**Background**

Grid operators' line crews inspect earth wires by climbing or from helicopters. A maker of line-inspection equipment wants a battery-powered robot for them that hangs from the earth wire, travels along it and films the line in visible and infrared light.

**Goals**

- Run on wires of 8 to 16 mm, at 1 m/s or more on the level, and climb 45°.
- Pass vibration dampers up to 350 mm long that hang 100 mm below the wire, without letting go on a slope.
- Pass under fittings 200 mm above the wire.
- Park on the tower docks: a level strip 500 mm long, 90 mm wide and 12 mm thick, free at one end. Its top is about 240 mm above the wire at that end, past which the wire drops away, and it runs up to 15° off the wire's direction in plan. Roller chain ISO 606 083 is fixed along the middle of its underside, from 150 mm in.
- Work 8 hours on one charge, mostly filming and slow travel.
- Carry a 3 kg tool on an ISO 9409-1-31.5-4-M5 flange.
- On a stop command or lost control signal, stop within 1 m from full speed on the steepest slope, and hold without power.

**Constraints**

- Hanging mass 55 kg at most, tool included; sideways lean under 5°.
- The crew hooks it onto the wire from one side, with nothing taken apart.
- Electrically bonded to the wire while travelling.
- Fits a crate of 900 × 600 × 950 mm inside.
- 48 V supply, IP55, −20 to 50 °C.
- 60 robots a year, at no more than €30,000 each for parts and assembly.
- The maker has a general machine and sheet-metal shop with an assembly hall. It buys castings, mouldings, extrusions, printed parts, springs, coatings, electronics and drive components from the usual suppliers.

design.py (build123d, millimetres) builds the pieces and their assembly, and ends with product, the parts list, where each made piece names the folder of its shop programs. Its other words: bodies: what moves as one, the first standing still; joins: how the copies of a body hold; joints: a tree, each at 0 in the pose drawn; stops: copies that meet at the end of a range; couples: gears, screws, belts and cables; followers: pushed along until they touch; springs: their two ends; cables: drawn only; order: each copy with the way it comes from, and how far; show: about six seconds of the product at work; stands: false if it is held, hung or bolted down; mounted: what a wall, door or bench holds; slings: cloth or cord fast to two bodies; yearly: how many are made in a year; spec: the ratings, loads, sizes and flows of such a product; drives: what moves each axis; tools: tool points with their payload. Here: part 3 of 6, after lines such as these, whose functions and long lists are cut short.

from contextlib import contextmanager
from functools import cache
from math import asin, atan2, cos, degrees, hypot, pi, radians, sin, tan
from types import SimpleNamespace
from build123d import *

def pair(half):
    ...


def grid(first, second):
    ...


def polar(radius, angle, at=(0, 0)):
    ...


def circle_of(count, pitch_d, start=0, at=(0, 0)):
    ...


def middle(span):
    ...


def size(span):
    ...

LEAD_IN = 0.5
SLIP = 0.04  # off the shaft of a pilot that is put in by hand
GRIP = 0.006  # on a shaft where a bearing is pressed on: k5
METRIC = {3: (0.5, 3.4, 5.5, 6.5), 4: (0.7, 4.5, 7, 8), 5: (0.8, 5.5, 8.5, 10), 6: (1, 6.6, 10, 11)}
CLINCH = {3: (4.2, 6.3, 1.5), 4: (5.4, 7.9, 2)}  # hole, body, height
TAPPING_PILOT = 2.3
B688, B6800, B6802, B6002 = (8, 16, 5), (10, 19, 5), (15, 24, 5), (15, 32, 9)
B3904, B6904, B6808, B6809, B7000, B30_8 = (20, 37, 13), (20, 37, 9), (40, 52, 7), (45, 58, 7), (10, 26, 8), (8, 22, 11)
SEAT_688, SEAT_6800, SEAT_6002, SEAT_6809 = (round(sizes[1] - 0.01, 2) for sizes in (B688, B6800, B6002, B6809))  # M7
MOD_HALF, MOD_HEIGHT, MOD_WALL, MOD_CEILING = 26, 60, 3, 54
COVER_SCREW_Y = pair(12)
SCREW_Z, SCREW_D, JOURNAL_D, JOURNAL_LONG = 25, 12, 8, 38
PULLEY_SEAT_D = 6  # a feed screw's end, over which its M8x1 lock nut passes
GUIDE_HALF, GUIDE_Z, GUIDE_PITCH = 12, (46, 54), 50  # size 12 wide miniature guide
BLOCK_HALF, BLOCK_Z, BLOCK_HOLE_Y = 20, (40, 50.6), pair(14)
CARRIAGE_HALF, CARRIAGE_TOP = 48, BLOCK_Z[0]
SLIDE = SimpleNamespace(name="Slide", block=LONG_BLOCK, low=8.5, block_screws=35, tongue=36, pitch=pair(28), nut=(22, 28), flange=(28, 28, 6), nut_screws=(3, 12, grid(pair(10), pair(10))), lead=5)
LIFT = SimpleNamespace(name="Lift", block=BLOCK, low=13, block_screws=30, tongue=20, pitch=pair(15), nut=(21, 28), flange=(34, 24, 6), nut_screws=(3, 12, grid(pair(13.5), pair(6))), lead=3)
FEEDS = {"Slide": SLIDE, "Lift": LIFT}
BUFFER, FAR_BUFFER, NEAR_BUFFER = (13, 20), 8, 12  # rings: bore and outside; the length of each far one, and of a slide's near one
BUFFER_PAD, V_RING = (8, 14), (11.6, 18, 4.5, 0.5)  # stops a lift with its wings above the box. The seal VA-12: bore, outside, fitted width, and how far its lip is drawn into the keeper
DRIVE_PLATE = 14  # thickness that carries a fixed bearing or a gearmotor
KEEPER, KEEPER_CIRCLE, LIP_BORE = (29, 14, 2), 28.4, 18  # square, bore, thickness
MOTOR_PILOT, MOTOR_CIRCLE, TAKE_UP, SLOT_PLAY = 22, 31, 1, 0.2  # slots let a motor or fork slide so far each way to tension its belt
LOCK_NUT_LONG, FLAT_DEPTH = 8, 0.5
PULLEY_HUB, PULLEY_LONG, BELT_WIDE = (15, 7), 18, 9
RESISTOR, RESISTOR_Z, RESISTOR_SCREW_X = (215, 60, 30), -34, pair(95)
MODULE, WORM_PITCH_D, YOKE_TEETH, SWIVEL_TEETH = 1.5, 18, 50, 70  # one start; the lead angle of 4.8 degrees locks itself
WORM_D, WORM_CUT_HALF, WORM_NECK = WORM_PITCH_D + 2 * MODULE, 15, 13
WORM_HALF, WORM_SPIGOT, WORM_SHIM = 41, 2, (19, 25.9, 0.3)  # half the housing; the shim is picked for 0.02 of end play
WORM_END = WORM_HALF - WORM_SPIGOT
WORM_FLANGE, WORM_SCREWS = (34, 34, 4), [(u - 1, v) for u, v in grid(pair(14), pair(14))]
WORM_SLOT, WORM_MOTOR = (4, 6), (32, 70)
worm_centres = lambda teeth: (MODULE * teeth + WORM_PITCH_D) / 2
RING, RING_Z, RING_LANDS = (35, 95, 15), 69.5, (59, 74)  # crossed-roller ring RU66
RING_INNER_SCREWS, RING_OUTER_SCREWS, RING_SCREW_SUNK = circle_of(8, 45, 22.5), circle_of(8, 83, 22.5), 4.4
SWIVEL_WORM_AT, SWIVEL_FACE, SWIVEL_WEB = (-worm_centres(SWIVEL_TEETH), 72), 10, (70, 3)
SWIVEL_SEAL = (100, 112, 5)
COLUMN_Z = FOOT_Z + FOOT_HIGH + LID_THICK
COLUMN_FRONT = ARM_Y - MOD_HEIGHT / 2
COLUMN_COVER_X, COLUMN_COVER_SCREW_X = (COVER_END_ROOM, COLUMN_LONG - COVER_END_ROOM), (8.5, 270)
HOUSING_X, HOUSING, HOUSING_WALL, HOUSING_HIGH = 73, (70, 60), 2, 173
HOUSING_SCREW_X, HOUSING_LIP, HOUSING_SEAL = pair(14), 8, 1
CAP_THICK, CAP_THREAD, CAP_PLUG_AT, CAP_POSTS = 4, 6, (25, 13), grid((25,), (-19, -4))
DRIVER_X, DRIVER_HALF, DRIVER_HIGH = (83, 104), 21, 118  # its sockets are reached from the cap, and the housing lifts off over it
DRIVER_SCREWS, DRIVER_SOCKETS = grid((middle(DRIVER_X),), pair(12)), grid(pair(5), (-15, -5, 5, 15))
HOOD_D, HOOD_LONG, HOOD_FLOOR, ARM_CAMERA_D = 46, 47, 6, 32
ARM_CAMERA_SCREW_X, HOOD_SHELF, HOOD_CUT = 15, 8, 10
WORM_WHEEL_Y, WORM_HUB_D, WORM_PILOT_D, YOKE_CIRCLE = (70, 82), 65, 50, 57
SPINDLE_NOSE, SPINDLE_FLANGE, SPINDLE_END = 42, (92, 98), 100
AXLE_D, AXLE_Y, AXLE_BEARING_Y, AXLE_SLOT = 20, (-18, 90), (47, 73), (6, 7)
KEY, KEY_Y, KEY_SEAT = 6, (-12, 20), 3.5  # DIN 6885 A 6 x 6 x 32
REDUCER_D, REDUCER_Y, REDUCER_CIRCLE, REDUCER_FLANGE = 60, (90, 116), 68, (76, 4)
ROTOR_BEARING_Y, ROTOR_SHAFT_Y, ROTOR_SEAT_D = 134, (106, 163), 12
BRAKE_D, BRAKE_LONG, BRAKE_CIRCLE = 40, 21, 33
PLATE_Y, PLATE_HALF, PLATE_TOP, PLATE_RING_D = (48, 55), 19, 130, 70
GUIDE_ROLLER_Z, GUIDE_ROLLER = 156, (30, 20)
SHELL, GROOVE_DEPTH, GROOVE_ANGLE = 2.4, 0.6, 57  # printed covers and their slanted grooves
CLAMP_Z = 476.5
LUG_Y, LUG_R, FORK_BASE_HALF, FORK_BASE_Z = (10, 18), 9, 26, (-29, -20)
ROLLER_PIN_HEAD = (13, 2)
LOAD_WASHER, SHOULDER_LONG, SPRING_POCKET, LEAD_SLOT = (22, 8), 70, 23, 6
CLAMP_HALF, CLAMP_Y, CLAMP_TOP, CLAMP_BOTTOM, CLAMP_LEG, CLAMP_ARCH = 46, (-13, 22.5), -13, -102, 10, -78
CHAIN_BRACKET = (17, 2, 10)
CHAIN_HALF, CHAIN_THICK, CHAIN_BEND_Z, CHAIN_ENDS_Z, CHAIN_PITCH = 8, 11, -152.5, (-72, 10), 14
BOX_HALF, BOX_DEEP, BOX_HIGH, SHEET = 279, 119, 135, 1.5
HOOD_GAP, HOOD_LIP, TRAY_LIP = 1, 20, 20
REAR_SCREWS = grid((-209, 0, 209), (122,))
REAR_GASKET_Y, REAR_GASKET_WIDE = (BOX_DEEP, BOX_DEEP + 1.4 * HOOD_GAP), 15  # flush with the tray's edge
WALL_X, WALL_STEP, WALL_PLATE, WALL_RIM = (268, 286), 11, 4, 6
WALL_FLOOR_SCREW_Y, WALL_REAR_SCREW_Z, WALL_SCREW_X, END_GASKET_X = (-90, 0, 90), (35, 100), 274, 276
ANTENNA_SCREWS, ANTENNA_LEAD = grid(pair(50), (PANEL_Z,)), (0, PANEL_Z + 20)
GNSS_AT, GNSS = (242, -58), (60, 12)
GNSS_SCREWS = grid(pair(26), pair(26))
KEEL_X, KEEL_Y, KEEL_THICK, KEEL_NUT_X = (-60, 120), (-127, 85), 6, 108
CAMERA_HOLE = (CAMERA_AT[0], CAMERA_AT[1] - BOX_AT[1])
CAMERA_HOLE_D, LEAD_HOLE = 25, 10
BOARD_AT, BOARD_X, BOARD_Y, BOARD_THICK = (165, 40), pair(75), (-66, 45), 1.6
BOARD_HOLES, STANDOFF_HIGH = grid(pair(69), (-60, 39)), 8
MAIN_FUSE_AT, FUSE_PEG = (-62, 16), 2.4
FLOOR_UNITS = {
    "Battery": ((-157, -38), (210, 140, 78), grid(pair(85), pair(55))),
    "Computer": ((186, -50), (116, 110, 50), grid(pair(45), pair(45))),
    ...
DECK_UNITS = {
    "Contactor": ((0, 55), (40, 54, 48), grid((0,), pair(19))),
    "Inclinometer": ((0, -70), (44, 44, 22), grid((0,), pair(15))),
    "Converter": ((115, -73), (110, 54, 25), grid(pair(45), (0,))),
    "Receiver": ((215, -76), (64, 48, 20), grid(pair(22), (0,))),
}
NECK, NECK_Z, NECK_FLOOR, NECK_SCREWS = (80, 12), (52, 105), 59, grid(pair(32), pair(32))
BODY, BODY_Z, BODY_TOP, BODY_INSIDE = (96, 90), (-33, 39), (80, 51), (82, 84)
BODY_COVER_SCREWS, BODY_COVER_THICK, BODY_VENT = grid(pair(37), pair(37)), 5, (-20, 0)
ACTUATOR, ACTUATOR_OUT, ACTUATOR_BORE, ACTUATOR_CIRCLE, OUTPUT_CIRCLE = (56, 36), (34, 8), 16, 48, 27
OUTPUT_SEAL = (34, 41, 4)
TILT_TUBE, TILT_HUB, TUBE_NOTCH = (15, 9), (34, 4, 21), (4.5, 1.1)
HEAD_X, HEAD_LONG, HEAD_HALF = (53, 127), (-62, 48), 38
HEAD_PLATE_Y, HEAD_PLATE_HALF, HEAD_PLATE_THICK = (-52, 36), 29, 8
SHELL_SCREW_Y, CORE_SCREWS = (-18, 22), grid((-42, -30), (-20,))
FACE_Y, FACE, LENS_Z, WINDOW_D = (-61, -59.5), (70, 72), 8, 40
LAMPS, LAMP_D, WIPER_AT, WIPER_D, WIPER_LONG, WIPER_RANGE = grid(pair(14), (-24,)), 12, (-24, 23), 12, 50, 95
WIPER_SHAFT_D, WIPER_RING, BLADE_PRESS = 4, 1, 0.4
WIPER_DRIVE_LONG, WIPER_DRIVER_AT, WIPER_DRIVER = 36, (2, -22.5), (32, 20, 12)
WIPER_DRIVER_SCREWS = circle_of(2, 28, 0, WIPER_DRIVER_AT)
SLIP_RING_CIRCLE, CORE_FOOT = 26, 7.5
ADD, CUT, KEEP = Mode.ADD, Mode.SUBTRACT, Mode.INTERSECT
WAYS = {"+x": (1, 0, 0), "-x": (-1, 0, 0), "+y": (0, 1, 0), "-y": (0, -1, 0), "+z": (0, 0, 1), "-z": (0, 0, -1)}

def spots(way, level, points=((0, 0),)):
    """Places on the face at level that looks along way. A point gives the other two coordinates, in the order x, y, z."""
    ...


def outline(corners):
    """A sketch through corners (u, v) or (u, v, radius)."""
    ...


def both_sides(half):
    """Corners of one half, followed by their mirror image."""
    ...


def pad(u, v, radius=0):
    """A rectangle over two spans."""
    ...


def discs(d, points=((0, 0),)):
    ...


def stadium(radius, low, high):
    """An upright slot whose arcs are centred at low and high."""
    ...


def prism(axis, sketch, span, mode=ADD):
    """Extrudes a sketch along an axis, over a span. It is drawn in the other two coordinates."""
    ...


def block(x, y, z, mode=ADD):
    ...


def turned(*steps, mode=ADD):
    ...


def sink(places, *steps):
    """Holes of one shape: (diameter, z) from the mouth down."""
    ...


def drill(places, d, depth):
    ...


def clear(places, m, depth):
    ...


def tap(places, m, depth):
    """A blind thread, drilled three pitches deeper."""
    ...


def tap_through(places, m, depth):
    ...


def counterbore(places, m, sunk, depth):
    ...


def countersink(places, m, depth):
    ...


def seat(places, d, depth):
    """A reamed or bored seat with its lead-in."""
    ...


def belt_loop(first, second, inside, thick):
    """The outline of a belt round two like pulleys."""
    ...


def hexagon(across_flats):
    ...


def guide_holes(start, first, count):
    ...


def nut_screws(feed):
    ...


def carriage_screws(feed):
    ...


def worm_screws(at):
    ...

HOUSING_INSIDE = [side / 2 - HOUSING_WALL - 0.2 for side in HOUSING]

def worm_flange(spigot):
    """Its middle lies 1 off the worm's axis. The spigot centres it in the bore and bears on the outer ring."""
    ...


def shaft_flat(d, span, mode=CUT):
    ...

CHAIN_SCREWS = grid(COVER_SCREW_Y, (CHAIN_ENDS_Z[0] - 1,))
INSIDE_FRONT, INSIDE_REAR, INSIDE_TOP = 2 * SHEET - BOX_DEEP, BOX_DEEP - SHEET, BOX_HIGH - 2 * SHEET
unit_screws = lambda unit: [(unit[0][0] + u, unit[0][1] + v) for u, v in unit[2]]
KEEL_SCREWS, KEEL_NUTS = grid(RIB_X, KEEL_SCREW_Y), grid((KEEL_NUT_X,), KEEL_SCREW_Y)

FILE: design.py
@cache
def make_power_board():
    with BuildPart() as part:
        prism("z", pad(BOARD_X, BOARD_Y), (0, BOARD_THICK))
        drill(spots("+z", BOARD_THICK, BOARD_HOLES), 3.2, BOARD_THICK)
        drill(spots("+z", BOARD_THICK, [MAIN_FUSE_AT]), FUSE_PEG, BOARD_THICK)
    return part.part


@cache
def make_camera_plate():
    with BuildPart() as part:
        span, (x, y) = (-KEEL_THICK, 0), CAMERA_HOLE
        prism("z", pad(KEEL_X, KEEL_Y, 2), span)
        for window in ((-28, 28), (-108, -62)), ((52, 96), (-108, -62)), ((-28, 28), (32, 72)), ((52, 96), (32, 72)), ((-48, -18), (-52, 22)), ((78, 108), (-52, 22)):
            prism("z", pad(*window, 6), span, CUT)
        drill(spots("+z", 0, [CAMERA_HOLE]), CAMERA_HOLE_D, KEEL_THICK)
        clear(spots("+z", 0, KEEL_SCREWS), 5, KEEL_THICK)
        clear(spots("+z", 0, KEEL_NUTS), 4, KEEL_THICK)
        countersink(spots("+z", 0, [(x + u, y + v) for u, v in NECK_SCREWS]), 4, KEEL_THICK)
    return part.part


# ================================================================ camera
@cache
def make_camera_neck():
    with BuildPart() as part:
        half = NECK[0] / 2
        prism("z", pad(pair(half), pair(half), NECK[1]), NECK_Z)
        wide, narrow = half - 3, half - 20
        prism("z", outline(both_sides([(narrow, -wide, 4), (wide, -narrow, 4), (wide, narrow, 4), (narrow, wide, 4)])), (NECK_FLOOR, NECK_Z[1]), CUT)
        floor = NECK_FLOOR - NECK_Z[0]
        drill(spots("-z", NECK_Z[0]), ACTUATOR_OUT[0] + 1, floor)
        drill(spots("+z", NECK_FLOOR), OUTPUT_SEAL[1] + 0.2, OUTPUT_SEAL[2] + 0.5)
        countersink(spots("-z", NECK_Z[0], circle_of(4, ACTUATOR_CIRCLE, 45)), 3, floor)
        drill(spots("+z", NECK_Z[1], NECK_SCREWS), 5, 12)
    return part.part


BODY_CEILING = BODY_TOP[1] - 6


@cache
def make_camera_body():
    with BuildPart() as part:
        (long, deep), (top, high), (low, shoulder) = (side / 2 for side in BODY), BODY_TOP, BODY_Z
        plan = pad(pair(long), pair(deep), 6)
        prism("z", plan, BODY_Z)
        loft([Plane.XY.offset(shoulder) * plan, Plane.XY.offset(high) * pad(pair(top / 2 + 1), pair(top / 2 + 1), NECK[1])], ruled=True)
        inner_long, inner_deep = (side / 2 for side in BODY_INSIDE)
        prism("z", pad(pair(inner_long), pair(inner_deep), 3), (low, shoulder - 2), CUT)
        prism("z", pad(pair(inner_long - 5), pair(inner_deep - 6), 8), (shoulder - 2, BODY_CEILING), CUT)
        for x, y in BODY_COVER_SCREWS:
            prism("z", pad((x - 5, x + 5), (y - 5.5, y + 5.5), 2), (low, low + 12))
        drill(spots("-z", low, BODY_COVER_SCREWS), TAPPING_PILOT, 10)
        drill(spots("+z", high), ACTUATOR_BORE, high - BODY_CEILING)
        clear(spots("+z", high, circle_of(4, OUTPUT_CIRCLE, 45)), 3, high - BODY_CEILING)
        wall = long - inner_long
        drill(spots("+x", long), ACTUATOR_OUT[0] + 1, wall)
        drill(spots("-x", inner_long), OUTPUT_SEAL[1] + 0.2, OUTPUT_SEAL[2] + 0.5)
        countersink(spots("+x", long, circle_of(4, ACTUATOR_CIRCLE, 45)), 3, wall)
        drill(spots("-x", -long), B6802[1] - 3, wall)
        drill(spots("-x", -long), B6802[1] + 0.3, B6802[2])  # the bearing is bonded in, in line with the actuator
    return part.part


@cache
def make_body_cover():
    with BuildPart() as part:
        prism("z", pad(pair(BODY[0] / 2), pair(BODY[1] / 2), 6), (-BODY_COVER_THICK, 0))
        chamfer(part.faces().sort_by(Axis.Z)[0].edges(), 1)
        counterbore(spots("-z", -BODY_COVER_THICK, BODY_COVER_SCREWS), 3, BODY_COVER_THICK - SHELL, BODY_COVER_THICK)
        drill(spots("+z", 0, [BODY_VENT]), 4.5, BODY_COVER_THICK)
    return part.part


TUBE_HALF = HEAD_X[0] + HEAD_PLATE_THICK
HUB_SCREW_Z = HEAD_PLATE_THICK / 2
TUBE_CABLE_X = -20


def tilt_tube_blank():
    with BuildPart() as part:
        outside, bore = TILT_TUBE
        turned((bore, -TUBE_HALF), (outside + GRIP, -TUBE_HALF, LEAD_IN), (outside + GRIP, TUBE_HALF, LEAD_IN), (bore, TUBE_HALF))
    return part.part


@cache
def make_tilt_tube():
    """Joins the heads and carries their leads. Each hub's set screw stands in a notch, and the head plate's bore keeps it from backing out."""
    blank = tilt_tube_blank()
    with BuildPart() as part:
        add(blank)
        wide, deep = TUBE_NOTCH
        for z in pair(HEAD_X[0] + HUB_SCREW_Z):
            block((TILT_TUBE[0] / 2 - deep, TILT_TUBE[0]), pair(TILT_TUBE[0]), (z - wide / 2, z + wide / 2), CUT)
        prism("x", stadium(3.5, TUBE_CABLE_X - 14, TUBE_CABLE_X + 14), (0, TILT_TUBE[0]), CUT)
    return part.part


def tilt_hub_blank():
    with BuildPart() as part:
        (flange_d, thick, boss), bore = TILT_HUB, TILT_TUBE[0] + SLIP
        turned((bore, -thick, 0.3), (flange_d, -thick), (flange_d, 0), (boss - SLIP, 0), (boss - SLIP, HEAD_PLATE_THICK, LEAD_IN), (bore, HEAD_PLATE_THICK))
    return part.part


@cache
def make_tilt_hub():
    """The left head is screwed to its tapped holes, the right one through its plain holes to the actuator."""
    blank = tilt_hub_blank()
    with BuildPart() as part:
        add(blank)
        clear(spots("+z", 0, circle_of(4, OUTPUT_CIRCLE, 22.5)), 3, TILT_HUB[1])
        tap_through(spots("+z", 0, circle_of(4, OUTPUT_CIRCLE, -22.5)), 3, TILT_HUB[1])
        tap_through(spots("+x", TILT_HUB[2] / 2, [(0, HUB_SCREW_Z)]), 3, TILT_HUB[2] / 2)
    return part.part


HEAD_SCREWS = circle_of(4, OUTPUT_CIRCLE, 22.5)


@cache
def make_head_plate(side):
    """Closes a head toward the body and carries its camera; x = 0 lies on the hub."""
    with BuildPart() as part:
        prism("x", pad(HEAD_PLATE_Y, pair(HEAD_PLATE_HALF), 6), (0, HEAD_PLATE_THICK))
        inside = lambda points: spots("+x", HEAD_PLATE_THICK, points)
        prism("x", pad((HEAD_PLATE_Y[0] + 4, -20), (-12, HEAD_PLATE_HALF - 4), 5.5), (2, HEAD_PLATE_THICK), CUT)
        seat(spots("-x", 0), TILT_HUB[2], HEAD_PLATE_THICK)
        clear(inside(HEAD_SCREWS), 3, HEAD_PLATE_THICK)
        tap(inside(CORE_SCREWS), 3, 5.4)
        tap(spots("-z", -HEAD_PLATE_HALF, grid((HEAD_PLATE_THICK / 2,), SHELL_SCREW_Y)), 3, 8)
        if side < 0:
            tap(inside(WIPER_DRIVER_SCREWS), 3, 5.4)
            mirror(about=Plane.YZ, mode=Mode.REPLACE)
    return part.part


HEAD_WIDE = size(HEAD_X)

@cache
def make_head_shell(side):
    """The right one holds the thermal camera; the left one the zoom camera, two lamps and the wiper. x = 0 is the side next to the body."""
    with BuildPart() as part:
        (front, rear), half, wall = HEAD_LONG, HEAD_HALF, 3.5
        prism("y", pad((0, HEAD_WIDE), pair(half), 7), (front - 3, rear))
        profile = [(front, half), (front - 3, -4), (front, -half), (rear - 14, -half), (rear, 19 - half), (rear, half - 19), (rear - 14, half)]
        prism("x", outline(profile), (0, HEAD_WIDE), KEEP)
        for way in -1, 1:
            wedge = lambda y, deep: Plane.XZ.offset(-y) * outline([(HEAD_WIDE + 4, way * (half - deep - 4)), (HEAD_WIDE + 4, way * (half + 4)), (HEAD_WIDE - deep - 4, way * (half + 4))])
            loft([wedge(-38, 3), wedge(-31, 9), wedge(rear, 9)], ruled=True, mode=CUT)
        inner, far = half - wall, HEAD_WIDE - wall
        room = [(HEAD_PLATE_THICK, -inner), (far - 7, -inner), (far, 7 - inner), (far, inner - 7), (far - 7, inner), (HEAD_PLATE_THICK, inner)]
        prism("y", outline(room), (FACE_Y[1] + 4, rear - 16), CUT)
        prism("x", outline([(rear - 16, 3 - half + wall), (rear - wall - 1, 20 - half), (rear - wall - 1, half - 20), (rear - 16, half - wall - 3)]), (HEAD_PLATE_THICK, far - 5), CUT)
        prism("x", pad((HEAD_PLATE_Y[0] - 0.2, HEAD_PLATE_Y[1] + 0.2), pair(HEAD_PLATE_HALF + 0.2), 6), (0, HEAD_PLATE_THICK), CUT)
        centre = HEAD_WIDE / 2
        prism("y", pad((centre - FACE[0] / 2 - 0.2, centre + FACE[0] / 2 + 0.2), pair(FACE[1] / 2 + 0.2), 5.2), (front - 3, FACE_Y[1]), CUT)
        face = lambda points: spots("-y", FACE_Y[1], [(centre + side * x, z) for x, z in points])
        drill(face([(0, LENS_Z)]), WINDOW_D - 5, 4)
        countersink(spots("-z", -half, grid((HEAD_PLATE_THICK / 2,), SHELL_SCREW_Y)), 3, half - HEAD_PLATE_HALF)
        if side < 0:
            drill(face(LAMPS), LAMP_D + 0.2, 4)
            drill(face([WIPER_AT]), WIPER_D + 0.2, 4)
            mirror(about=Plane.YZ, mode=Mode.REPLACE)
    return part.part


@cache
def make_head_face(side):
    with BuildPart() as part:
        prism("z", pad(pair(FACE[0] / 2), pair(FACE[1] / 2), 5), (0, SHEET))
        top = lambda points: spots("+z", SHEET, points)
        drill(top([(0, LENS_Z)]), WINDOW_D + 0.4, SHEET)
        if side < 0:
            drill(top(LAMPS), LAMP_D + 0.2, SHEET)
            drill(top([WIPER_AT]), WIPER_SHAFT_D + 1.65 * WIPER_RING, SHEET)
        else:
            drill(top([(0, LAMPS[0][1])]), 3, SHEET)
    return part.part


# ================================================================ standard parts
def hex_socket(level, across_flats, depth):
    prism("z", hexagon(across_flats), (level - depth, level), CUT)


def shank(m, long):
    return [(0, -long), (m, -long, 0.12 * m)]


@cache
def make_cap_screw(m, long):
    """ISO 4762"""
    with BuildPart() as part:
        turned(*shank(m, long), (m, 0), (METRIC[m][2], 0), (METRIC[m][2], m, 0.1 * m), (0, m))
        hex_socket(m, {3: 2.5}.get(m, m - 1), 0.55 * m)
    return part.part


@cache
def make_button_screw(m, long):
    """ISO 7380"""
    with BuildPart() as part:
        turned(*shank(m, long), (m, 0), (1.9 * m, 0), (1.9 * m, 0.1 * m), (1.5 * m, 0.38 * m), (0.8 * m, 0.55 * m), (0, 0.55 * m))
        hex_socket(0.55 * m, (m + 1) / 2, 0.33 * m)
    return part.part


@cache
def make_countersunk_screw(m, long):
    """ISO 10642"""
    with BuildPart() as part:
        turned(*shank(m, long), (m, -0.62 * m), (2.24 * m, 0), (0, 0))
        hex_socket(0, {6: 4}.get(m, (m + 1) / 2), 0.37 * m)
    return part.part


@cache
def make_set_screw(m, long):
    """ISO 4026"""
    with BuildPart() as part:
        turned(*shank(m, long), (m, 0), (0, 0))
        hex_socket(0, m / 2, 0.4 * m)
    return part.part


@cache
def make_tapping_screw(long):
    with BuildPart() as part:
        turned((0, -long), (0.6, -long), (2.9, 2.3 - long), (2.9, 0), (5.5, 0), (5.5, 1.4), (3.6, 2.4), (0, 2.4))
    return part.part


@cache
def make_shoulder_screw():
    """ISO 7379"""
    with BuildPart() as part:
        turned(*shank(5, SHOULDER_LONG + size(FORK_BASE_Z)), (5, -SHOULDER_LONG), (6, -SHOULDER_LONG), (6, 0), (10, 0), (10, 4.5, 0.4), (0, 4.5))
        hex_socket(4.5, 3, 2.5)
    return part.part


@cache
def make_roller_pin():
    """A slotted shoulder screw."""
    with BuildPart() as part:
        (head, high), shoulder = ROLLER_PIN_HEAD, sum(LUG_Y)
        turned(*shank(6, 2 * LUG_Y[1]), (6, -shoulder), (B688[0], -shoulder), (B688[0], 0), (head, 0), (head, high, 0.4), (0, high))
        block(pair(0.6), pair(head), (high / 2, high), CUT)
    return part.part


@cache
def make_pin(d, long):
    """ISO 2338"""
    with BuildPart() as part:
        turned((0, 0), (d, 0, LEAD_IN), (d, long, LEAD_IN), (0, long))
    return part.part


@cache
def make_ring(bore, outside, long):
    """Bushes, shims, seals, buffers, standoffs, magnets, windows and the like."""
    with BuildPart() as part:
        turned((bore, 0), (outside, 0), (outside, long), (bore, long))
    return part.part


@cache
def make_insert():
    with BuildPart() as part:
        turned((4, 0), (5, 0), (5, -8), (4, -8))
    return part.part


@cache
def make_clinch_nut(m):
    with BuildPart() as part:
        hole, body, high = CLINCH[m]
        turned((m, -0.9), (hole, -0.9), (hole, 0), (body, 0), (body, high), (m, high))
    return part.part


@cache
def make_nut(m, across_flats, high):
    with BuildPart() as part:
        prism("z", hexagon(across_flats), (0, high))
        drill(spots("+z", high), m, high)
    return part.part


@cache
def make_key():
    with BuildPart() as part:
        prism("x", stadium(KEY / 2, KEY_Y[0] + KEY / 2, KEY_Y[1] - KEY / 2), (AXLE_D / 2 - KEY_SEAT, AXLE_D / 2 - KEY_SEAT + KEY))
    return part.part


def race(bearing):
    return bearing[0] + 0.32 * (bearing[1] - bearing[0])


@cache
def make_inner_ring(bearing):
    with BuildPart() as part:
        bore, _, wide = bearing
        turned((bore, 0, 0.3), (race(bearing), 0), (race(bearing), wide), (bore, wide, 0.3))
    return part.part


@cache
def make_outer_ring(bearing):
    """With the balls and the seals, which lie back from its faces."""
    with BuildPart() as part:
        bore, outside, wide = bearing
        seal, land = race(bearing) + 0.1, outside + bore - race(bearing)
        turned((seal, 0.3), (land, 0.3), (land, 0), (outside, 0, 0.3), (outside, wide, 0.3), (land, wide), (land, wide - 0.3), (seal, wide - 0.3))
    return part.part


@cache
def make_guide_rail(long, first, count):
    with BuildPart() as part:
        block((0, long), pair(GUIDE_HALF), GUIDE_Z)
        for side in -1, 1:
            block((0, long), (side * (GUIDE_HALF - 1), side * GUIDE_HALF), (GUIDE_Z[0] + 1.5, GUIDE_Z[0] + 3.5), CUT)
        counterbore(spots("-z", GUIDE_Z[0], guide_holes(0, first, count)), 4, 4, size(GUIDE_Z))
    return part.part


@cache
def make_guide_block(kind):
    with BuildPart() as part:
        sizes = FEEDS[kind].block
        long, near = pair(sizes.long / 2), GUIDE_HALF + 0.03
        block(long, pair(BLOCK_HALF), BLOCK_Z)
        block(long, pair(near), (GUIDE_Z[0] - 0.03, BLOCK_Z[1]), CUT)
        for side in -1, 1:
            block(long, (side * (near - 1), side * near), (GUIDE_Z[0] + 1.53, GUIDE_Z[0] + 3.47))
        drill(spots("-z", BLOCK_Z[0], sizes.holes), 3, 4)
    return part.part


JOURNAL_FLAT = (-JOURNAL_LONG, PULLEY_LONG - JOURNAL_LONG)


@cache
def make_feed_screw(long):
    """Ball or lead screw with machined ends. z = 0 is the shoulder at the fixed bearing."""
    with BuildPart() as part:
        end, shoulder = JOURNAL_FLAT
        turned((0, end), (PULLEY_SEAT_D, end, LEAD_IN), (PULLEY_SEAT_D, shoulder), (JOURNAL_D, shoulder, LEAD_IN), (JOURNAL_D, 0), (SCREW_D, 0), (SCREW_D, long, 0.8), (JOURNAL_D, long),
               (JOURNAL_D, long + B688[2], LEAD_IN), (0, long + B688[2]))
        shaft_flat(PULLEY_SEAT_D, JOURNAL_FLAT)
    return part.part


@cache
def make_feed_nut(kind):
    with BuildPart() as part:
        feed = FEEDS[kind]
        (body, long), (wide, high, thick), (m, _, holes) = feed.nut, feed.flange, feed.nut_screws
        prism("z", discs(body), (-long, 0))
        prism("z", pad(pair(wide / 2), pair(high / 2), 3), (0, thick))
        drill(spots("+z", thick), SCREW_D + 0.1, thick + long)
        clear(spots("+z", thick, holes), m, thick)
    return part.part


@cache
def make_v_ring():
    """Is stretched over a lift's screw and sheds the rain that runs down it. z = 0 is the keeper's face, on which its lip presses."""
    with BuildPart() as part:
        bore, outside, wide, press = V_RING
        turned((bore, 1.2), (outside - 0.4, -press), (outside, 0.3), (SCREW_D + 2.4, 1.4), (outside, 1.4), (outside - 2, wide), (bore, wide))
    return part.part


@cache
def make_lock_nut():
    with BuildPart() as part:
        turned((JOURNAL_D, 0), (12, 0), (12, 1), (16, 1), (16, LOCK_NUT_LONG), (JOURNAL_D, LOCK_NUT_LONG))
        block(pair(7), pair(8), (0, LOCK_NUT_LONG), KEEP)
    return part.part


@cache
def make_pulley(kind, bore, long, hub):
    """Its teeth lie inside the outside diameter. z = 0 is the flange at the shaft's end."""
    with BuildPart() as part:
        (_, outside, flanges), rim = kind, long - hub
        tail = [(PULLEY_HUB[0], rim), (PULLEY_HUB[0], long)] if hub else []
        turned((bore, 0), (flanges, 0), (flanges, 0.8), (outside, 0.8), (outside, rim - 0.8), (flanges, rim - 0.8), (flanges, rim), *tail, (bore, long))
        drill(spots("+x", flanges / 2, [(0, set_screw_level(long, hub))]), 4, flanges / 2)
    return part.part


def set_screw_level(long, hub):
    return long - hub / 2 if hub else long / 2


@cache
def make_belt(kind, centres, thick):
    """From one pulley's middle along x to the other's."""
    with BuildPart() as part:
        prism("z", belt_loop((0, 0), (centres, 0), kind[1], thick), pair(BELT_WIDE / 2))
    return part.part


@cache
def make_gearmotor(d, long):
    """z = 0 is its mounting face; the shaft points to -z."""
    with BuildPart() as part:
        turned((JOURNAL_D + 0.1, -2), (MOTOR_PILOT - SLIP, -2), (MOTOR_PILOT - SLIP, 0), (d, 0), (d, 0.35 * long), (d - 1, 0.35 * long), (d - 1, long, 1), (0, long), (0, 10), (JOURNAL_D + 0.1, 10))
        drill(spots("-z", 0, circle_of(4, MOTOR_CIRCLE)), 3, 6)
    return part.part


@cache
def make_motor_shaft():
    with BuildPart() as part:
        turned((0, -JOURNAL_LONG), (JOURNAL_D, -JOURNAL_LONG, LEAD_IN), (JOURNAL_D, 9.9), (0, 9.9))
        shaft_flat(JOURNAL_D, JOURNAL_FLAT)
    return part.part


@cache
def make_worm():
    """Its thread lies inside the outside diameter; the motor's tang enters its slot."""
    with BuildPart() as part:
        journal, shoulder = B7000[0] + GRIP, WORM_END - B7000[2]
        half = [(0, WORM_END), (journal, WORM_END, LEAD_IN), (journal, shoulder), (WORM_NECK, shoulder), (WORM_NECK, WORM_CUT_HALF), (WORM_D, WORM_CUT_HALF, 2)]
        turned(*half, *[(d, -z, *edge) for d, z, *edge in reversed(half)])
        block(pair(WORM_SLOT[0] / 2), pair(WORM_NECK), (-WORM_END, WORM_SLOT[1] - WORM_END), CUT)
    return part.part


def throat(teeth, level):
    """A worm wheel's rim wraps the worm, so that the teeth touch along a line. It is drawn to their roots."""
    revolve(Plane.XZ * discs(WORM_D + 0.8, [(worm_centres(teeth), level)]), Axis.Z, mode=CUT)


@cache
def make_yoke_worm_wheel():
    with BuildPart() as part:
        (front, rear), face = WORM_WHEEL_Y, PLATE_Y[1]
        outside, seat_y, bore = MODULE * (YOKE_TEETH + 2), rear - B6809[2], B6809[0] + 2
        turned((bore, face - 3), (WORM_PILOT_D - SLIP, face - 3, LEAD_IN), (WORM_PILOT_D - SLIP, face), (WORM_HUB_D, face, 1), (WORM_HUB_D, front), (outside, front), (outside, rear),
               (SEAT_6809, rear, LEAD_IN), (SEAT_6809, seat_y), (B6809[1] - 4, seat_y), (B6809[1] - 4, front), (bore, front))
        throat(YOKE_TEETH, middle(WORM_WHEEL_Y))
        drill(spots("-z", face, circle_of(6, YOKE_CIRCLE, 30)), 4, 11)
    return part.part


@cache
def make_swivel_worm_wheel():
    """Its web lies between the bearing's outer ring and the foot, and the seal runs on its neck."""
    with BuildPart() as part:
        (bore, web), seat_z, level = SWIVEL_WEB, RING_Z + RING[2], SWIVEL_WORM_AT[1]
        outside, (low, high) = MODULE * (SWIVEL_TEETH + 2), (level + z for z in pair(SWIVEL_FACE / 2))
        turned((bore, seat_z), (RING[1] + SLIP, seat_z), (RING[1] + SLIP, low, LEAD_IN), (outside, low), (outside, high), (SWIVEL_SEAL[0], high), (SWIVEL_SEAL[0], seat_z + web, LEAD_IN), (bore, seat_z + web, LEAD_IN))
        throat(SWIVEL_TEETH, level)
        clear(spots("+z", seat_z + web, RING_OUTER_SCREWS), 4, web)
    return part.part


@cache
def make_worm_motor():
    with BuildPart() as part:
        (d, long), thick = WORM_MOTOR, WORM_FLANGE[2]
        worm_flange(WORM_SPIGOT)
        turned((0, thick), (d, thick), (d, long + thick, 1), (0, long + thick))
        drill(spots("-z", 0), B7000[0] + 0.1, 10)
    return part.part


@cache
def make_worm_motor_tang():
    with BuildPart() as part:
        root = 0.3 - WORM_SPIGOT
        prism("z", discs(B7000[0]), (root, 9.9))
        prism("z", discs(B7000[0] - 1).intersect(pad(pair(5), pair(WORM_SLOT[0] / 2 - 0.08)))[0], (0.5 - WORM_SLOT[1] - WORM_SPIGOT, root))
    return part.part


@cache
def make_swivel_inner_ring():
    with BuildPart() as part:
        bore, _, high = RING
        turned((bore, 0, LEAD_IN), (RING_LANDS[0], 0), (RING_LANDS[0], high), (bore, high))
        drill(spots("+z", high, RING_INNER_SCREWS), 4, high)
    return part.part


@cache
def make_swivel_outer_ring():
    with BuildPart() as part:
        (_, outside, high), seal, land = RING, RING_LANDS[0] + 0.1, RING_LANDS[1]
        turned((seal, 0.3), (land, 0.3), (land, 0), (outside, 0), (outside, high, LEAD_IN), (land, high), (land, high - 0.3), (seal, high - 0.3))
        counterbore(spots("-z", 0, RING_OUTER_SCREWS), 4, RING_SCREW_SUNK, high)
    return part.part


@cache
def make_fitting(thread, long, across_flats, high):
    """A sensor or vent whose thread points to -z, under a hexagon."""
    with BuildPart() as part:
        prism("z", hexagon(across_flats), (0, high))
        prism("z", discs(thread), (-long, 0))
    return part.part


@cache
def make_port(thread):
    """A socket that lies flush in its wall."""
    with BuildPart() as part:
        turned((0, -10), (thread + 3, -10), (thread + 3, -WALL_PLATE), (thread, -WALL_PLATE), (thread, 0), (thread - 2, 0), (thread - 2, -5), (0, -5))
    return part.part


@cache
def make_round_plug(thread, d, long):
    """A socket with its plug and the plug's gland."""
    with BuildPart() as part:
        waist = d - 3
        turned((0, -6), (thread, -6), (thread, 0), (d, 0), (d, 0.16 * long), (d - 1, 0.17 * long), (d, 0.18 * long), (d, 0.36 * long), (waist, 0.42 * long), (waist, 0.55 * long), (d - 1.5, 0.58 * long),
               (d - 1.5, 0.78 * long), (d, 0.8 * long), (d, long, 2.5), (d - 9, long), (d - 9, long - 4), (0, long - 4))
    return part.part


PLUG_STUB = 7


@cache
def make_angled_plug(plug):
    """With its socket. Its cable leaves along +y."""
    with BuildPart() as part:
        thread, d, out, aside = plug
        turned((0, -PLUG_STUB), (thread, -PLUG_STUB), (thread, 0), (d, 0), (d, 9), (d - 2, 9), (d - 2, out + d / 2 - 1, 2), (0, out + d / 2 - 1))
        prism("y", discs(d - 5, [(0, out)]), (0, aside))
    return part.part


@cache
def make_post():
    with BuildPart() as part:
        turned((0, -CAP_THREAD), (6, -CAP_THREAD), (6, 0), (8, 0), (8, 14, 1), (6, 14), (6, 24, 0.8), (0, 24))
    return part.part


@cache
def make_led():
    with BuildPart() as part:
        turned((0, 0), (5.8, 0), (5.8, 1), (5, 1), (5, 8.6, 0, 2.4), (0, 8.6))
        block(pair(1.5), pair(0.25), (-4, 0))
    return part.part


@cache
def make_stop_button():
    with BuildPart() as part:
        turned((0, -28), (14, -28), (14, -10), (16, -10), (16, 0), (20, 0), (20, 3), (14, 3), (14, 9), (30, 9), (30, 17, 0, 5), (0, 17))
    return part.part


@cache
def make_power_button():
    with BuildPart() as part:
        turned((0, -24), (14, -24), (14, -10), (16, -10), (16, 0), (18, 0), (18, 1.8, 0.6), (12, 1.8), (12, 1.5), (0, 1.5))
    return part.part


@cache
def make_unit(sizes, screws, m=4):
    """A cased unit that is screwed from below."""
    with BuildPart() as part:
        long, deep, high = sizes
        prism("z", pad(pair(long / 2), pair(deep / 2), 3), (0, high))
        drill(spots("-z", 0, screws), m, 8)
    return part.part


def unit_of(name):
    _, sizes, screws = {**FLOOR_UNITS, **DECK_UNITS}[name]
    return sizes, tuple(screws)


BRAKING_RESISTOR = RESISTOR, tuple((x, 0) for x in RESISTOR_SCREW_X)
ARM_DRIVER = (size(DRIVER_X), 2 * DRIVER_HALF, DRIVER_HIGH), tuple((0, y) for _, y in DRIVER_SCREWS), 3
PANEL_ANTENNA = (150, 70, 12), tuple((x, 0) for x, _ in ANTENNA_SCREWS)
GNSS_SUNK = 4.5


@cache
def make_arm_driver():
    """Each lead has a keyed socket in its top."""
    case = make_unit(*ARM_DRIVER)
    with BuildPart() as part:
        add(case)
        for x, y in DRIVER_SOCKETS:
            prism("z", outline([(x - 4, y - 4), (x + 4, y - 4), (x + 4, y + 2), (x + 2, y + 4), (x - 4, y + 4)]), (DRIVER_HIGH - 1, DRIVER_HIGH), CUT)
    return part.part


@cache
def make_positioning_antenna():
    with BuildPart() as part:
        prism("z", pad(pair(GNSS[0] / 2), pair(GNSS[0] / 2), 2), (0, GNSS[1]))
        sink(spots("+z", GNSS[1], GNSS_SCREWS), (5.8, 0), (5.8, -GNSS_SUNK), (3.4, -GNSS_SUNK), (3.4, -GNSS[1]))
    return part.part


@cache
def make_end_gasket():
    """Foam strip, drawn before it is squeezed. It runs on over the tray's edge and the rear gasket."""
    with BuildPart() as part:
        end = REAR_GASKET_Y[1]
        prism("x", outline([(INSIDE_FRONT, TRAY_LIP), (INSIDE_FRONT, INSIDE_TOP, 2), (end, INSIDE_TOP), (end, INSIDE_TOP + 2.1, 2), (INSIDE_FRONT - 2.1, INSIDE_TOP + 2.1, 2), (INSIDE_FRONT - 2.1, TRAY_LIP)]), pair(2.5))
    return part.part


@cache
def make_front_gasket():
    """Foam strip inside the hood, drawn before the edge of the tray's lip sinks into it."""
    with BuildPart() as part:
        block(pair(WALL_X[0]), (SHEET - BOX_DEEP, SHEET - BOX_DEEP + 5), (TRAY_LIP - 1.1, TRAY_LIP + 1.9))
        block(pair(END_GASKET_X - 2.5), (SHEET - BOX_DEEP, INSIDE_FRONT), (TRAY_LIP - 1.1, TRAY_LIP + 1.9))
    return part.part


@cache
def make_housing_gasket():
    with BuildPart() as part:
        long, deep = HOUSING_INSIDE
        prism("z", pad(pair(HOUSING[0] / 2), pair(HOUSING[1] / 2), 3), pair(0.7 * HOUSING_SEAL))
        prism("z", pad(pair(long), pair(deep), 2), pair(HOUSING_SEAL), CUT)
    return part.part


@cache
def make_grommet():
    with BuildPart() as part:
        d = CAMERA_HOLE_D
        turned((d - 3, -KEEL_THICK), (d, -KEEL_THICK), (d, SHEET), (d + 4, SHEET), (d + 4, SHEET + 1.5, 0.5), (d - 3, SHEET + 1.5, 0, 1))
    return part.part


@cache
def make_rear_gasket():
    with BuildPart() as part:
        prism("y", pad(pair(BOX_HALF), (INSIDE_TOP - REAR_GASKET_WIDE, INSIDE_TOP)), REAR_GASKET_Y)
        clear(spots("+y", BOX_DEEP + 2, REAR_SCREWS), 4, 2)
    return part.part


OUTPUT_Y = REDUCER_Y[1] - 12


@cache
def make_reducer():
    with BuildPart() as part:
        (front, rear), (wide, thick), nose, body = REDUCER_Y, REDUCER_FLANGE, AXLE_BEARING_Y[1] + B6904[2], REDUCER_D - SLIP
        turned((32, nose), (B6904[1] - 0.1, nose), (B6904[1] - 0.1, front + 0.1), (body, front + 0.1), (body, SPINDLE_END), (wide, SPINDLE_END), (wide, SPINDLE_END + thick), (body, SPINDLE_END + thick),
               (body, rear), (14.1, rear), (14.1, OUTPUT_Y), (24.1, OUTPUT_Y), (24.1, front + 1), (32, front + 1))
        clear(spots("+z", SPINDLE_END + thick, circle_of(4, REDUCER_CIRCLE, 15)), 4, thick)
    return part.part


@cache
def make_reducer_output():
    with BuildPart() as part:
        prism("z", discs(24), (AXLE_Y[1] + 0.3, OUTPUT_Y - 0.1))
        block(pair(AXLE_SLOT[0] / 2 - 0.03), pair(9), (AXLE_Y[1] - AXLE_SLOT[1] + 0.5, AXLE_Y[1] + 0.3))
    return part.part


def d_bore(span):
    prism("z", discs(JOURNAL_D).intersect(pad((-JOURNAL_D, JOURNAL_D / 2 - FLAT_DEPTH + 0.02), pair(JOURNAL_D)))[0], span, CUT)


@cache
def make_reducer_sun():
    with BuildPart() as part:
        prism("z", discs(14), (OUTPUT_Y, REDUCER_Y[1]))
        d_bore((ROTOR_SHAFT_Y[0] - 1, REDUCER_Y[1]))
    return part.part


@cache
def make_brake():
    with BuildPart() as part:
        turned((16.1, 0), (BRAKE_D, 0), (BRAKE_D, BRAKE_LONG), (16.1, BRAKE_LONG))
        clear(spots("+z", BRAKE_LONG, circle_of(3, BRAKE_CIRCLE, -90)), 3, BRAKE_LONG)
    return part.part


@cache
def make_brake_hub():
    with BuildPart() as part:
        prism("z", discs(16), (0.5, BRAKE_LONG - 0.5))
        d_bore((0, BRAKE_LONG))
    return part.part


ENCODER = (2, 26, 7)  # flange, cup, height


@cache
def make_encoder():
    with BuildPart() as part:
        thick, cup, high = ENCODER
        turned((12, 0), (BRAKE_D, 0), (BRAKE_D, thick), (cup, thick), (cup, high), (0, high), (0, high - 2), (12, high - 2))
        clear(spots("+z", thick, circle_of(3, BRAKE_CIRCLE, -90)), 3, thick)
    return part.part


ARM_CAMERA_BACK = HOOD_FLOOR + 1.5
ARM_CAMERA_TAP = ARM_CAMERA_SCREW_X - ARM_CAMERA_BACK


@cache
def make_arm_camera():
    with BuildPart() as part:
        turned((0, 0), (ARM_CAMERA_D, 0), (ARM_CAMERA_D, 22, 1), (20, 22), (20, 26), (16, 26), (16, 25), (0, 25.5))
        drill(spots("-y", -ARM_CAMERA_D / 2, [(0, ARM_CAMERA_TAP)]) + spots("+y", ARM_CAMERA_D / 2, [(0, ARM_CAMERA_TAP)]), 3, 6)
    return part.part


@cache
def make_follower_stud():
    with BuildPart() as part:
        wide = GUIDE_ROLLER[1]
        turned(*shank(6, 12), (6, 0), (14, 0), (14, 1), (10, 1), (10, wide - 2), (14, wide - 2), (14, wide), (0, wide))
        hex_socket(wide, 4, 4)
    return part.part


@cache
def make_follower_roller():
    with BuildPart() as part:
        d, wide = GUIDE_ROLLER
        turned((10.1, 1.1), (d, 1.1, 1), (d, wide, 1), (14.5, wide), (14.5, wide - 2.1), (10.1, wide - 2.1))
    return part.part


@cache
def make_cable_chain():
    """Open links between two end brackets, in the clamp's frame."""
    with BuildPart() as part:
        front, rear, (half, thick, high) = CLAMP_Y[1] + CHAIN_BRACKET[1], COLUMN_FRONT - CHAIN_BRACKET[1], CHAIN_BRACKET
        r, centre = (rear - front) / 2, (front + rear) / 2
        path = r - CHAIN_THICK / 2
        ends = (front + CHAIN_THICK / 2, CHAIN_ENDS_Z[0] - 6), (rear - CHAIN_THICK / 2, CHAIN_ENDS_Z[1])
        links = [(y, z, 0) for y, top in ends for z in (CHAIN_BEND_Z + k * CHAIN_PITCH for k in range(int((top - CHAIN_BEND_Z) / CHAIN_PITCH) + 1))]
        links += [(*polar(path, angle, (centre, CHAIN_BEND_Z)), angle) for angle in (240, 300)]
        with BuildSketch(mode=Mode.PRIVATE) as sides:
            with Locations(*[Pos(y, z) * Rot(0, 0, angle) for y, z, angle in links]):
                RectangleRounded(CHAIN_THICK, CHAIN_PITCH + 4, 4)
        with BuildSketch(mode=Mode.PRIVATE) as bars:
            with Locations(*[Pos(y, z) * Rot(0, 0, angle) * Pos(side * (CHAIN_THICK / 2 - 0.6), 0) for y, z, angle in links for side in (-1, 1)]):
                Rectangle(1.2, 6)
        for side in -1, 1:
            prism("x", sides.sketch, (side * (CHAIN_HALF - 2), side * CHAIN_HALF))
        prism("x", bars.sketch, pair(CHAIN_HALF - 1))
        for y, face, z in (front, "+y", CHAIN_SCREWS[0][1]), (rear, "-y", COLUMN_Z + COLUMN_COVER_SCREW_X[1] - CLAMP_Z):
            way = sum(WAYS[face])
            block(pair(half), (y - way * thick, y), (z - high - 8, z + 4.5))
            clear(spots(face, y, grid(COVER_SCREW_Y, (z,))), 3, thick)
    return part.part


OUTPUT_SUNK = 4


@cache
def make_actuator():
    """Hollow-shaft actuator; z = 0 is its mounting face, and the output points to -z."""
    with BuildPart() as part:
        (d, long), bore = ACTUATOR, ACTUATOR_BORE + 0.4
        turned((ACTUATOR_OUT[0] + 0.1, 0), (d, 0), (d, long, 1), (bore, long), (bore, OUTPUT_SUNK + 0.1), (ACTUATOR_OUT[0] + 0.1, OUTPUT_SUNK + 0.1))
        drill(spots("-z", 0, circle_of(4, ACTUATOR_CIRCLE, 45)) + spots("+z", long, circle_of(2, SLIP_RING_CIRCLE)), 3, 7)
    return part.part


@cache
def make_actuator_output():
    with BuildPart() as part:
        d, long = ACTUATOR_OUT
        turned((ACTUATOR_BORE, -long), (d, -long), (d, OUTPUT_SUNK), (ACTUATOR_BORE, OUTPUT_SUNK))
        drill(spots("-z", -long, circle_of(4, OUTPUT_CIRCLE, 45)), 3, 10)
    return part.part


@cache
def make_slip_ring():
    with BuildPart() as part:
        turned((0, 2), (33, 2), (33, 0), (15.5, 0), (15.5, -28), (8.1, -28), (8.1, -20), (0, -20))
        clear(spots("+z", 2, circle_of(2, SLIP_RING_CIRCLE)), 3, 2)
    return part.part


@cache
def make_slip_ring_rotor():
    with BuildPart() as part:
        turned((0, -20.1), (8, -20.1), (8, -34), (ACTUATOR_BORE - SLIP, -34), (ACTUATOR_BORE - SLIP, -40, LEAD_IN), (0, -40))
    return part.part


CORE_X = (HEAD_PLATE_THICK + CORE_FOOT, 54)


@cache
def make_camera_core(side):
    with BuildPart() as part:
        front = HEAD_PLATE_Y[0] + 8
        block(CORE_X, (front, 20), (LENS_Z - 20, LENS_Z + 20))
        prism("y", discs(30, [(HEAD_WIDE / 2, LENS_Z)]), (front - 6, front))
        block((HEAD_PLATE_THICK, CORE_X[0]), (-47, -25), (-25, 0))
        clear(spots("+x", CORE_X[0], CORE_SCREWS), 3, CORE_FOOT)
        if side < 0:
            mirror(about=Plane.YZ, mode=Mode.REPLACE)
    return part.part


@cache
def make_lens_bezel():
    with BuildPart() as part:
        turned((27, 0), (WINDOW_D, 0), (WINDOW_D, 3), (35, 3), (33, 1.5), (27, 1.5))
        drill(spots("+z", 3, circle_of(6, 37.5)), 2, 1.5)
    return part.part


@cache
def make_wiper_drive():
    with BuildPart() as part:
        turned((4.1, 0), (WIPER_D, 0), (WIPER_D, -WIPER_DRIVE_LONG), (0, -WIPER_DRIVE_LONG), (0, -8), (4.1, -8))
    return part.part


@cache
def make_wiper_driver():
    """Reverses the wiper at each end of its sweep by the drive's angle sensor, and parks it beside the window."""
    with BuildPart() as part:
        (long, wide, high), (y, z) = WIPER_DRIVER, WIPER_DRIVER_AT
        prism("z", pad(pair(wide / 2), pair(high / 2), 1), (0, long))
        prism("z", pad(pair(wide / 2 + 8), pair(high / 2), 1), (0, CORE_FOOT))
        clear(spots("+z", CORE_FOOT, [(u - y, v - z) for u, v in WIPER_DRIVER_SCREWS]), 3, CORE_FOOT)
    return part.part


BLADE_Y = (-WIPER_LONG + 1, -10)


@cache
def make_wiper_shaft():
    with BuildPart() as part:
        turned((0, -7.9), (WIPER_SHAFT_D, -7.9), (WIPER_SHAFT_D, 5, 0.3), (0, 5))
        shaft_flat(WIPER_SHAFT_D, (SHEET + 0.3, 5))
    return part.part


@cache
def make_wiper_arm():
    with BuildPart() as part:
        prism("z", discs(10), (0.3, 3.5))
        prism("z", stadium(2, -WIPER_LONG, 0), (1.5, 3.5))
        prism("z", discs(7, [(0, -WIPER_LONG)]), (1.5, 3.5))
        r = WIPER_SHAFT_D / 2
        prism("z", discs(WIPER_SHAFT_D + SLIP).intersect(pad((-2 * r, r - FLAT_DEPTH + 0.02), pair(2 * r)))[0], (0, 3.5), CUT)
    return part.part


@cache
def make_wiper_blade():
    """Rubber lip, drawn before the window bends it."""
    with BuildPart() as part:
        prism("y", outline(both_sides([(1.5, 1.5), (1.5, 1), (0.4, 0.8), (0.25, -BLADE_PRESS)])), BLADE_Y)
    return part.part


@cache
def make_o_ring(bore, cord):
    with BuildPart() as part:
        Torus((bore + cord) / 2, cord / 2)
    return part.part


# ================================================================ where each copy sits, what carries it, and how it goes in
places, bodies, bought = {}, {"wire": [], "frame": []}, {}
joins, joints, stops, couples, followers, drives, springs, slings, cables, order = ([] for _ in range(10))
frames, benches = [Location()], [order]
SIDES = {1: "right", -1: "left"}
ALONG_Y = Rot(-90, 0, 0)  # lays a turned piece's z along y


def point(*where):
    return [round(v, 3) for v in (frames[-1] * Pos(*where)).position]


def heading(way):
    return [round(v, 5) for v in (frames[-1] * Pos(*WAYS.get(way, way))).position - frames[-1].position]


def moved(way, far):
    return [round(far * v, 3) for v in heading(way)]


@contextmanager
def within(place):
    frames.append(frames[-1] * place)
    yield
    frames.pop()


@contextmanager
def aside(name, way=None, travel=0, **how):
    """A group that is built aside, and then goes in as one."""
    benches.append([])
    yield
    order.append({"group": name, "steps": benches.pop()})
    step(["@" + name], way, travel, **how)


def step(names, way=None, travel=0, **how):
    benches[-1].append({"put": names, **({"from": heading(way), "travel": travel} if way else {}), **how})


def copy_of(piece, body, place=Location()):
    places.setdefault(piece, []).append(frames[-1] * place)
    name = f"{piece}-{len(places[piece])}"
    bodies.setdefault(body, []).append(name)
    return name


def fit(piece, body, where=Location(), way=None, travel=0, join=None, **how):
    """Puts in one copy, or a list of them. join: to which copy, and how."""
    names = [copy_of(piece, body, place) for place in (where if isinstance(where, list) else [where])]
    step(names, way, travel, **how)
    joins.extend([name, *join] for name in names if join)
    return names if isinstance(where, list) else names[0]


def push(piece, body, where, travel, join=None):
    """Puts in copies, each along its own axis."""
    ways = {}
    for place in where:
        ways.setdefault(tuple(round(v, 5) + 0 for v in Plane(place).z_dir), []).append(place)
    return [name for way, alike in ways.items() for name in fit(piece, body, alike, way, travel, join)]


SCREW_KINDS = {"Cap": "ISO4762", "Button": "ISO7380", "Countersunk": "ISO10642", "Set": "ISO4026"}


def screws(kind, m, long, body, where, path=None):
    """The patch locks the thread. The black is zinc flake, not oxide"""
    piece = f"{kind} screw M{m}x{long} with nylon patch"
    bought[piece] = {"bought": f"{SCREW_KINDS[kind]} M{m}x{long}", "finish": "blackened steel"}
    return fit(piece, body, where, path=path) if path else push(piece, body, where, long + 2)


def tapping_screws(long, body, where):
    piece = f"Tapping screw {long}"
    bought[piece] = {"bought": f"TAPPING 2.9x{long}"}
    return push(piece, body, where, long + 2)


def bearing(name, place, way, travel, shaft=None, housing=None, inner=None, outer=None):
    """Both rings in one step. inner, outer: their bodies; shaft, housing: what they are pressed to."""
    rings = copy_of(f"Bearing {name} inner", inner, place), copy_of(f"Bearing {name} outer", outer, place)
    step(list(rings), way, travel)
    joins.extend([ring, seat, "press"] for ring, seat in zip(rings, (shaft, housing)) if seat)
    return rings


def unit(parts, place, way=None, travel=0):
    """The fixed and the moving parts of a bought unit, as (piece, body) or (piece, body, turn), in one step."""
    names = [copy_of(piece, body, place * Rot(0, 0, sum(turn))) for piece, body, *turn in parts]
    step(names, way, travel)
    return names


def joint(kind, on, moves, at, axis, **more):
    joints.append({"name": moves, "type": kind, "on": on, "moves": moves, "at": point(*at), "axis": heading(axis), **more})


def drive(name, by, rated, peak, speed, **more):
    drives.append({"joint": name, "by": list(by), "rated": rated, "peak": peak, "speed": speed, **more})

def stop(name, at, *between):
    stops.append({"joint": name, "at": at, "between": list(between)})


def cable(d, *route, finish="black rubber"):
    """route: the name of a body, then the points that it carries."""
    through = []
    for item in route:
        if isinstance(item, str):
            body = item
        else:
            through.append([body, item if isinstance(item, list) else point(*item)])
    for k, stand in enumerate(through):
        before, after = (Vector(*through[min(max(k + n, 0), len(through) - 1)][1]) for n in (-1, 1))
        stand.append([round(v, 3) for v in (after - before).normalized()])
    cables.append({"d": d, "finish": finish, "through": through})


# ---------------------------------------------------------------- feed drives of slides and lifts
def fit_belt(name, piece, base, place, pulleys, way, travel):
    """The endless belt is laid round its loose pulleys, and the three go onto the shafts together. pulleys: piece, body, place."""
    with aside(f"{name} belt", way, travel):
        wheels = [copy_of(*pulley) for pulley in pulleys]
        step(wheels)
        belt = fit(piece, base, place, in_place="wound")
    return wheels, belt


def fit_feed(name, base, feed, side, screw_at, screw_long, motor_at, carriage_at, ratings):
    """On a plate whose face is z = 0: the screw with its bearings, nut and carriage, and the gearmotor with its belt.
    The carriage's body has the name; x runs across the module, y from its cover to its back.
    The nut's screws are tightened with the carriage run up to the fixed bearing, and the far bearing's with it at the far end."""
    kind, shaft, rotor = feed.name, f"{name} screw", f"{name} motor"
    with within(screw_at):
        inner, _ = bearing("30/8", Pos(0, 0, -B30_8[2]), "+z", 15, None, None, shaft, base)
        keeper = fit("Bearing keeper", base, Rot(0, 0, 45 * side - 45), "+z", 15)
        screws("Button", 4, 8, base, spots("+z", KEEPER[2], circle_of(2, KEEPER_CIRCLE, 45 * side)))
        if feed is LIFT:
            pads = push("Buffer pad", base, spots("+z", KEEPER[2], circle_of(2, KEEPER_CIRCLE, 45 * side + 90)), 10, (keeper, "glue"))
        with aside(f"{name} screw", "+z", JOURNAL_LONG + 2):
            screw, nut = copy_of(f"{kind} screw", shaft), copy_of(f"{kind} nut", name, Pos(0, 0, carriage_at + CARRIAGE_HALF))
            step([screw, nut])
            with within(Plane((0, -SCREW_Z, carriage_at), x_dir=(0, 0, 1), z_dir=(0, 1, 0)).location):
                carriage = fit(f"{kind} carriage", name, Location(), "-x", carriage_at + CARRIAGE_HALF + JOURNAL_LONG + 2)
                screws("Cap", *feed.nut_screws[:2], name, spots("+x", CARRIAGE_HALF + feed.flange[2], nut_screws(feed)))
            far = fit(f"Buffer {FAR_BUFFER}", name, Pos(0, 0, carriage_at + CARRIAGE_HALF + feed.flange[2]), "+z", 200, (nut, "glue"))
            if feed is SLIDE:
                near = fit(f"Buffer {NEAR_BUFFER}", name, Pos(0, 0, carriage_at - CARRIAGE_HALF - NEAR_BUFFER), "-z", carriage_at, (carriage, "glue")), keeper
            else:
                fit("V-ring", shaft, Pos(0, 0, KEEPER[2]), "-z", JOURNAL_LONG + 10, (screw, "press"))
                near = carriage, pads[0]
            # Pressed on while the screw is loose, with the anvil under its other end
            bearing("688", Pos(0, 0, screw_long), "+z", 10, screw, None, shaft, base)
        joins.append([inner, screw, "press"])
        fit("Lock nut", shaft, spots("-z", -B30_8[2])[0], "-z", JOURNAL_LONG - B30_8[2] + 1)
        joint("hinge", base, shaft, (0, 0, 0), "+z")
    with within(motor_at):
        motor = unit([(f"{kind} motor", base), (f"{kind} motor shaft", rotor)], Location(), "+z", JOURNAL_LONG + 2)
        joint("hinge", base, rotor, (0, 0, 0), "+z")
    run, end = motor_at.position - screw_at.position, Pos(0, 0, -JOURNAL_LONG)
    lie = screw_at * end * Pos(0, 0, (PULLEY_LONG - PULLEY_HUB[1]) / 2) * Rot(0, 0, degrees(atan2(run.Y, run.X)))
    pulleys, belt = fit_belt(name, f"{kind} belt", base, lie, [("Pulley 3M", rotor, motor_at * end), ("Pulley 3M bore 6", shaft, screw_at * end)], "-z", PULLEY_LONG + 1)
    for body, at, long in (rotor, motor_at, 4), (shaft, screw_at, 5):
        with within(at * end):
            screws("Set", 4, long, body, spots("+x", PULLEY_HUB[0] / 2, [(0, set_screw_level(PULLEY_LONG, PULLEY_HUB[1]))]))
    with within(motor_at):
        screws("Cap", 3, 16, base, spots("-z", 3 - DRIVE_PLATE, circle_of(4, MOTOR_CIRCLE)))  # with the belt drawn tight
    joint("slide", base, name, (screw_at.position.X, screw_at.position.Y, carriage_at), "+z", range=list(ratings[0]))
    couples.append({"follows": shaft, "drive": name, "ratio": -360 / feed.lead, "between": [screw, nut], "unit": True})
    couples.append({"follows": rotor, "drive": shaft, "between": pulleys, "belt": belt})
    drive(name, motor, *ratings[1:], brake=feed is SLIDE)
    stop(name, ratings[0][0], *near)
    return far


def fit_worm(name, base, wheel, teeth, at, side, ratings):
    """Drives the joint of that name. The worm lies along x through at, with its motor toward side.
    The rotor's 0.06 N m at 5000 rpm x 30 x 0.8 put 1.4 N m on the worm. At its 45 %, a yoke gets 31 and a swivel 44; 51 and 72 at the peak."""
    worm, (out, back) = f"{name} worm", ("+x", "-x")[::side]
    face = lambda way, level, points=(at,): spots(way, level * sum(WAYS[way]), points)
    with within(face(back, 0)[0] * Rot(0, 0, 90)):
        screw = fit(f"{wheel.split()[0]} worm", worm, Location(), "+z", 2 * WORM_HALF + 3)
        for z, way in (-WORM_END, "-z"), (WORM_END - B7000[2], "+z"):
            bearing("7000", Pos(0, 0, z), way, 12, screw, None, worm, base)
    push("Worm shim", base, face(back, WORM_END), 5)
    push("Worm cap", base, face(back, WORM_HALF), 10)
    motor = unit([("Worm motor", base), ("Worm motor tang", worm)], face(out, WORM_HALF)[0], out, 12)
    screws("Cap", 3, 8, base, [place for way in (out, back) for place in face(way, WORM_HALF + WORM_FLANGE[2], worm_screws(at))])
    joint("hinge", base, worm, (0, *at), "+x")
    couples.append({"follows": worm, "drive": name, "ratio": teeth, "between": [screw, wheel], "unit": True})
    drive(name, motor, *ratings)


ACROSS = Plane.YZ.location  # z along a module, x across it, y toward its back


def fit_guide(piece, base, slider, feed, start, holes, carriage_x):
    """In a module's frame: the guide with its two blocks."""
    fit(piece, base, Pos(start, 0, 0), "-z", MOD_HEIGHT)
    screws("Cap", 4, 10, base, spots("-z", GUIDE_Z[0] + 4, holes))
    fit(feed.block.name, slider, [Pos(carriage_x + x, 0, 0) for x in feed.block.at], "+x", holes[-1][0] - carriage_x + 100)


def screw_carriage(slider, feed, carriage_x):
    screws("Cap", 3, feed.block_screws, slider, spots("-z", feed.low, [(carriage_x + x, y) for x, y in carriage_screws(feed)]))
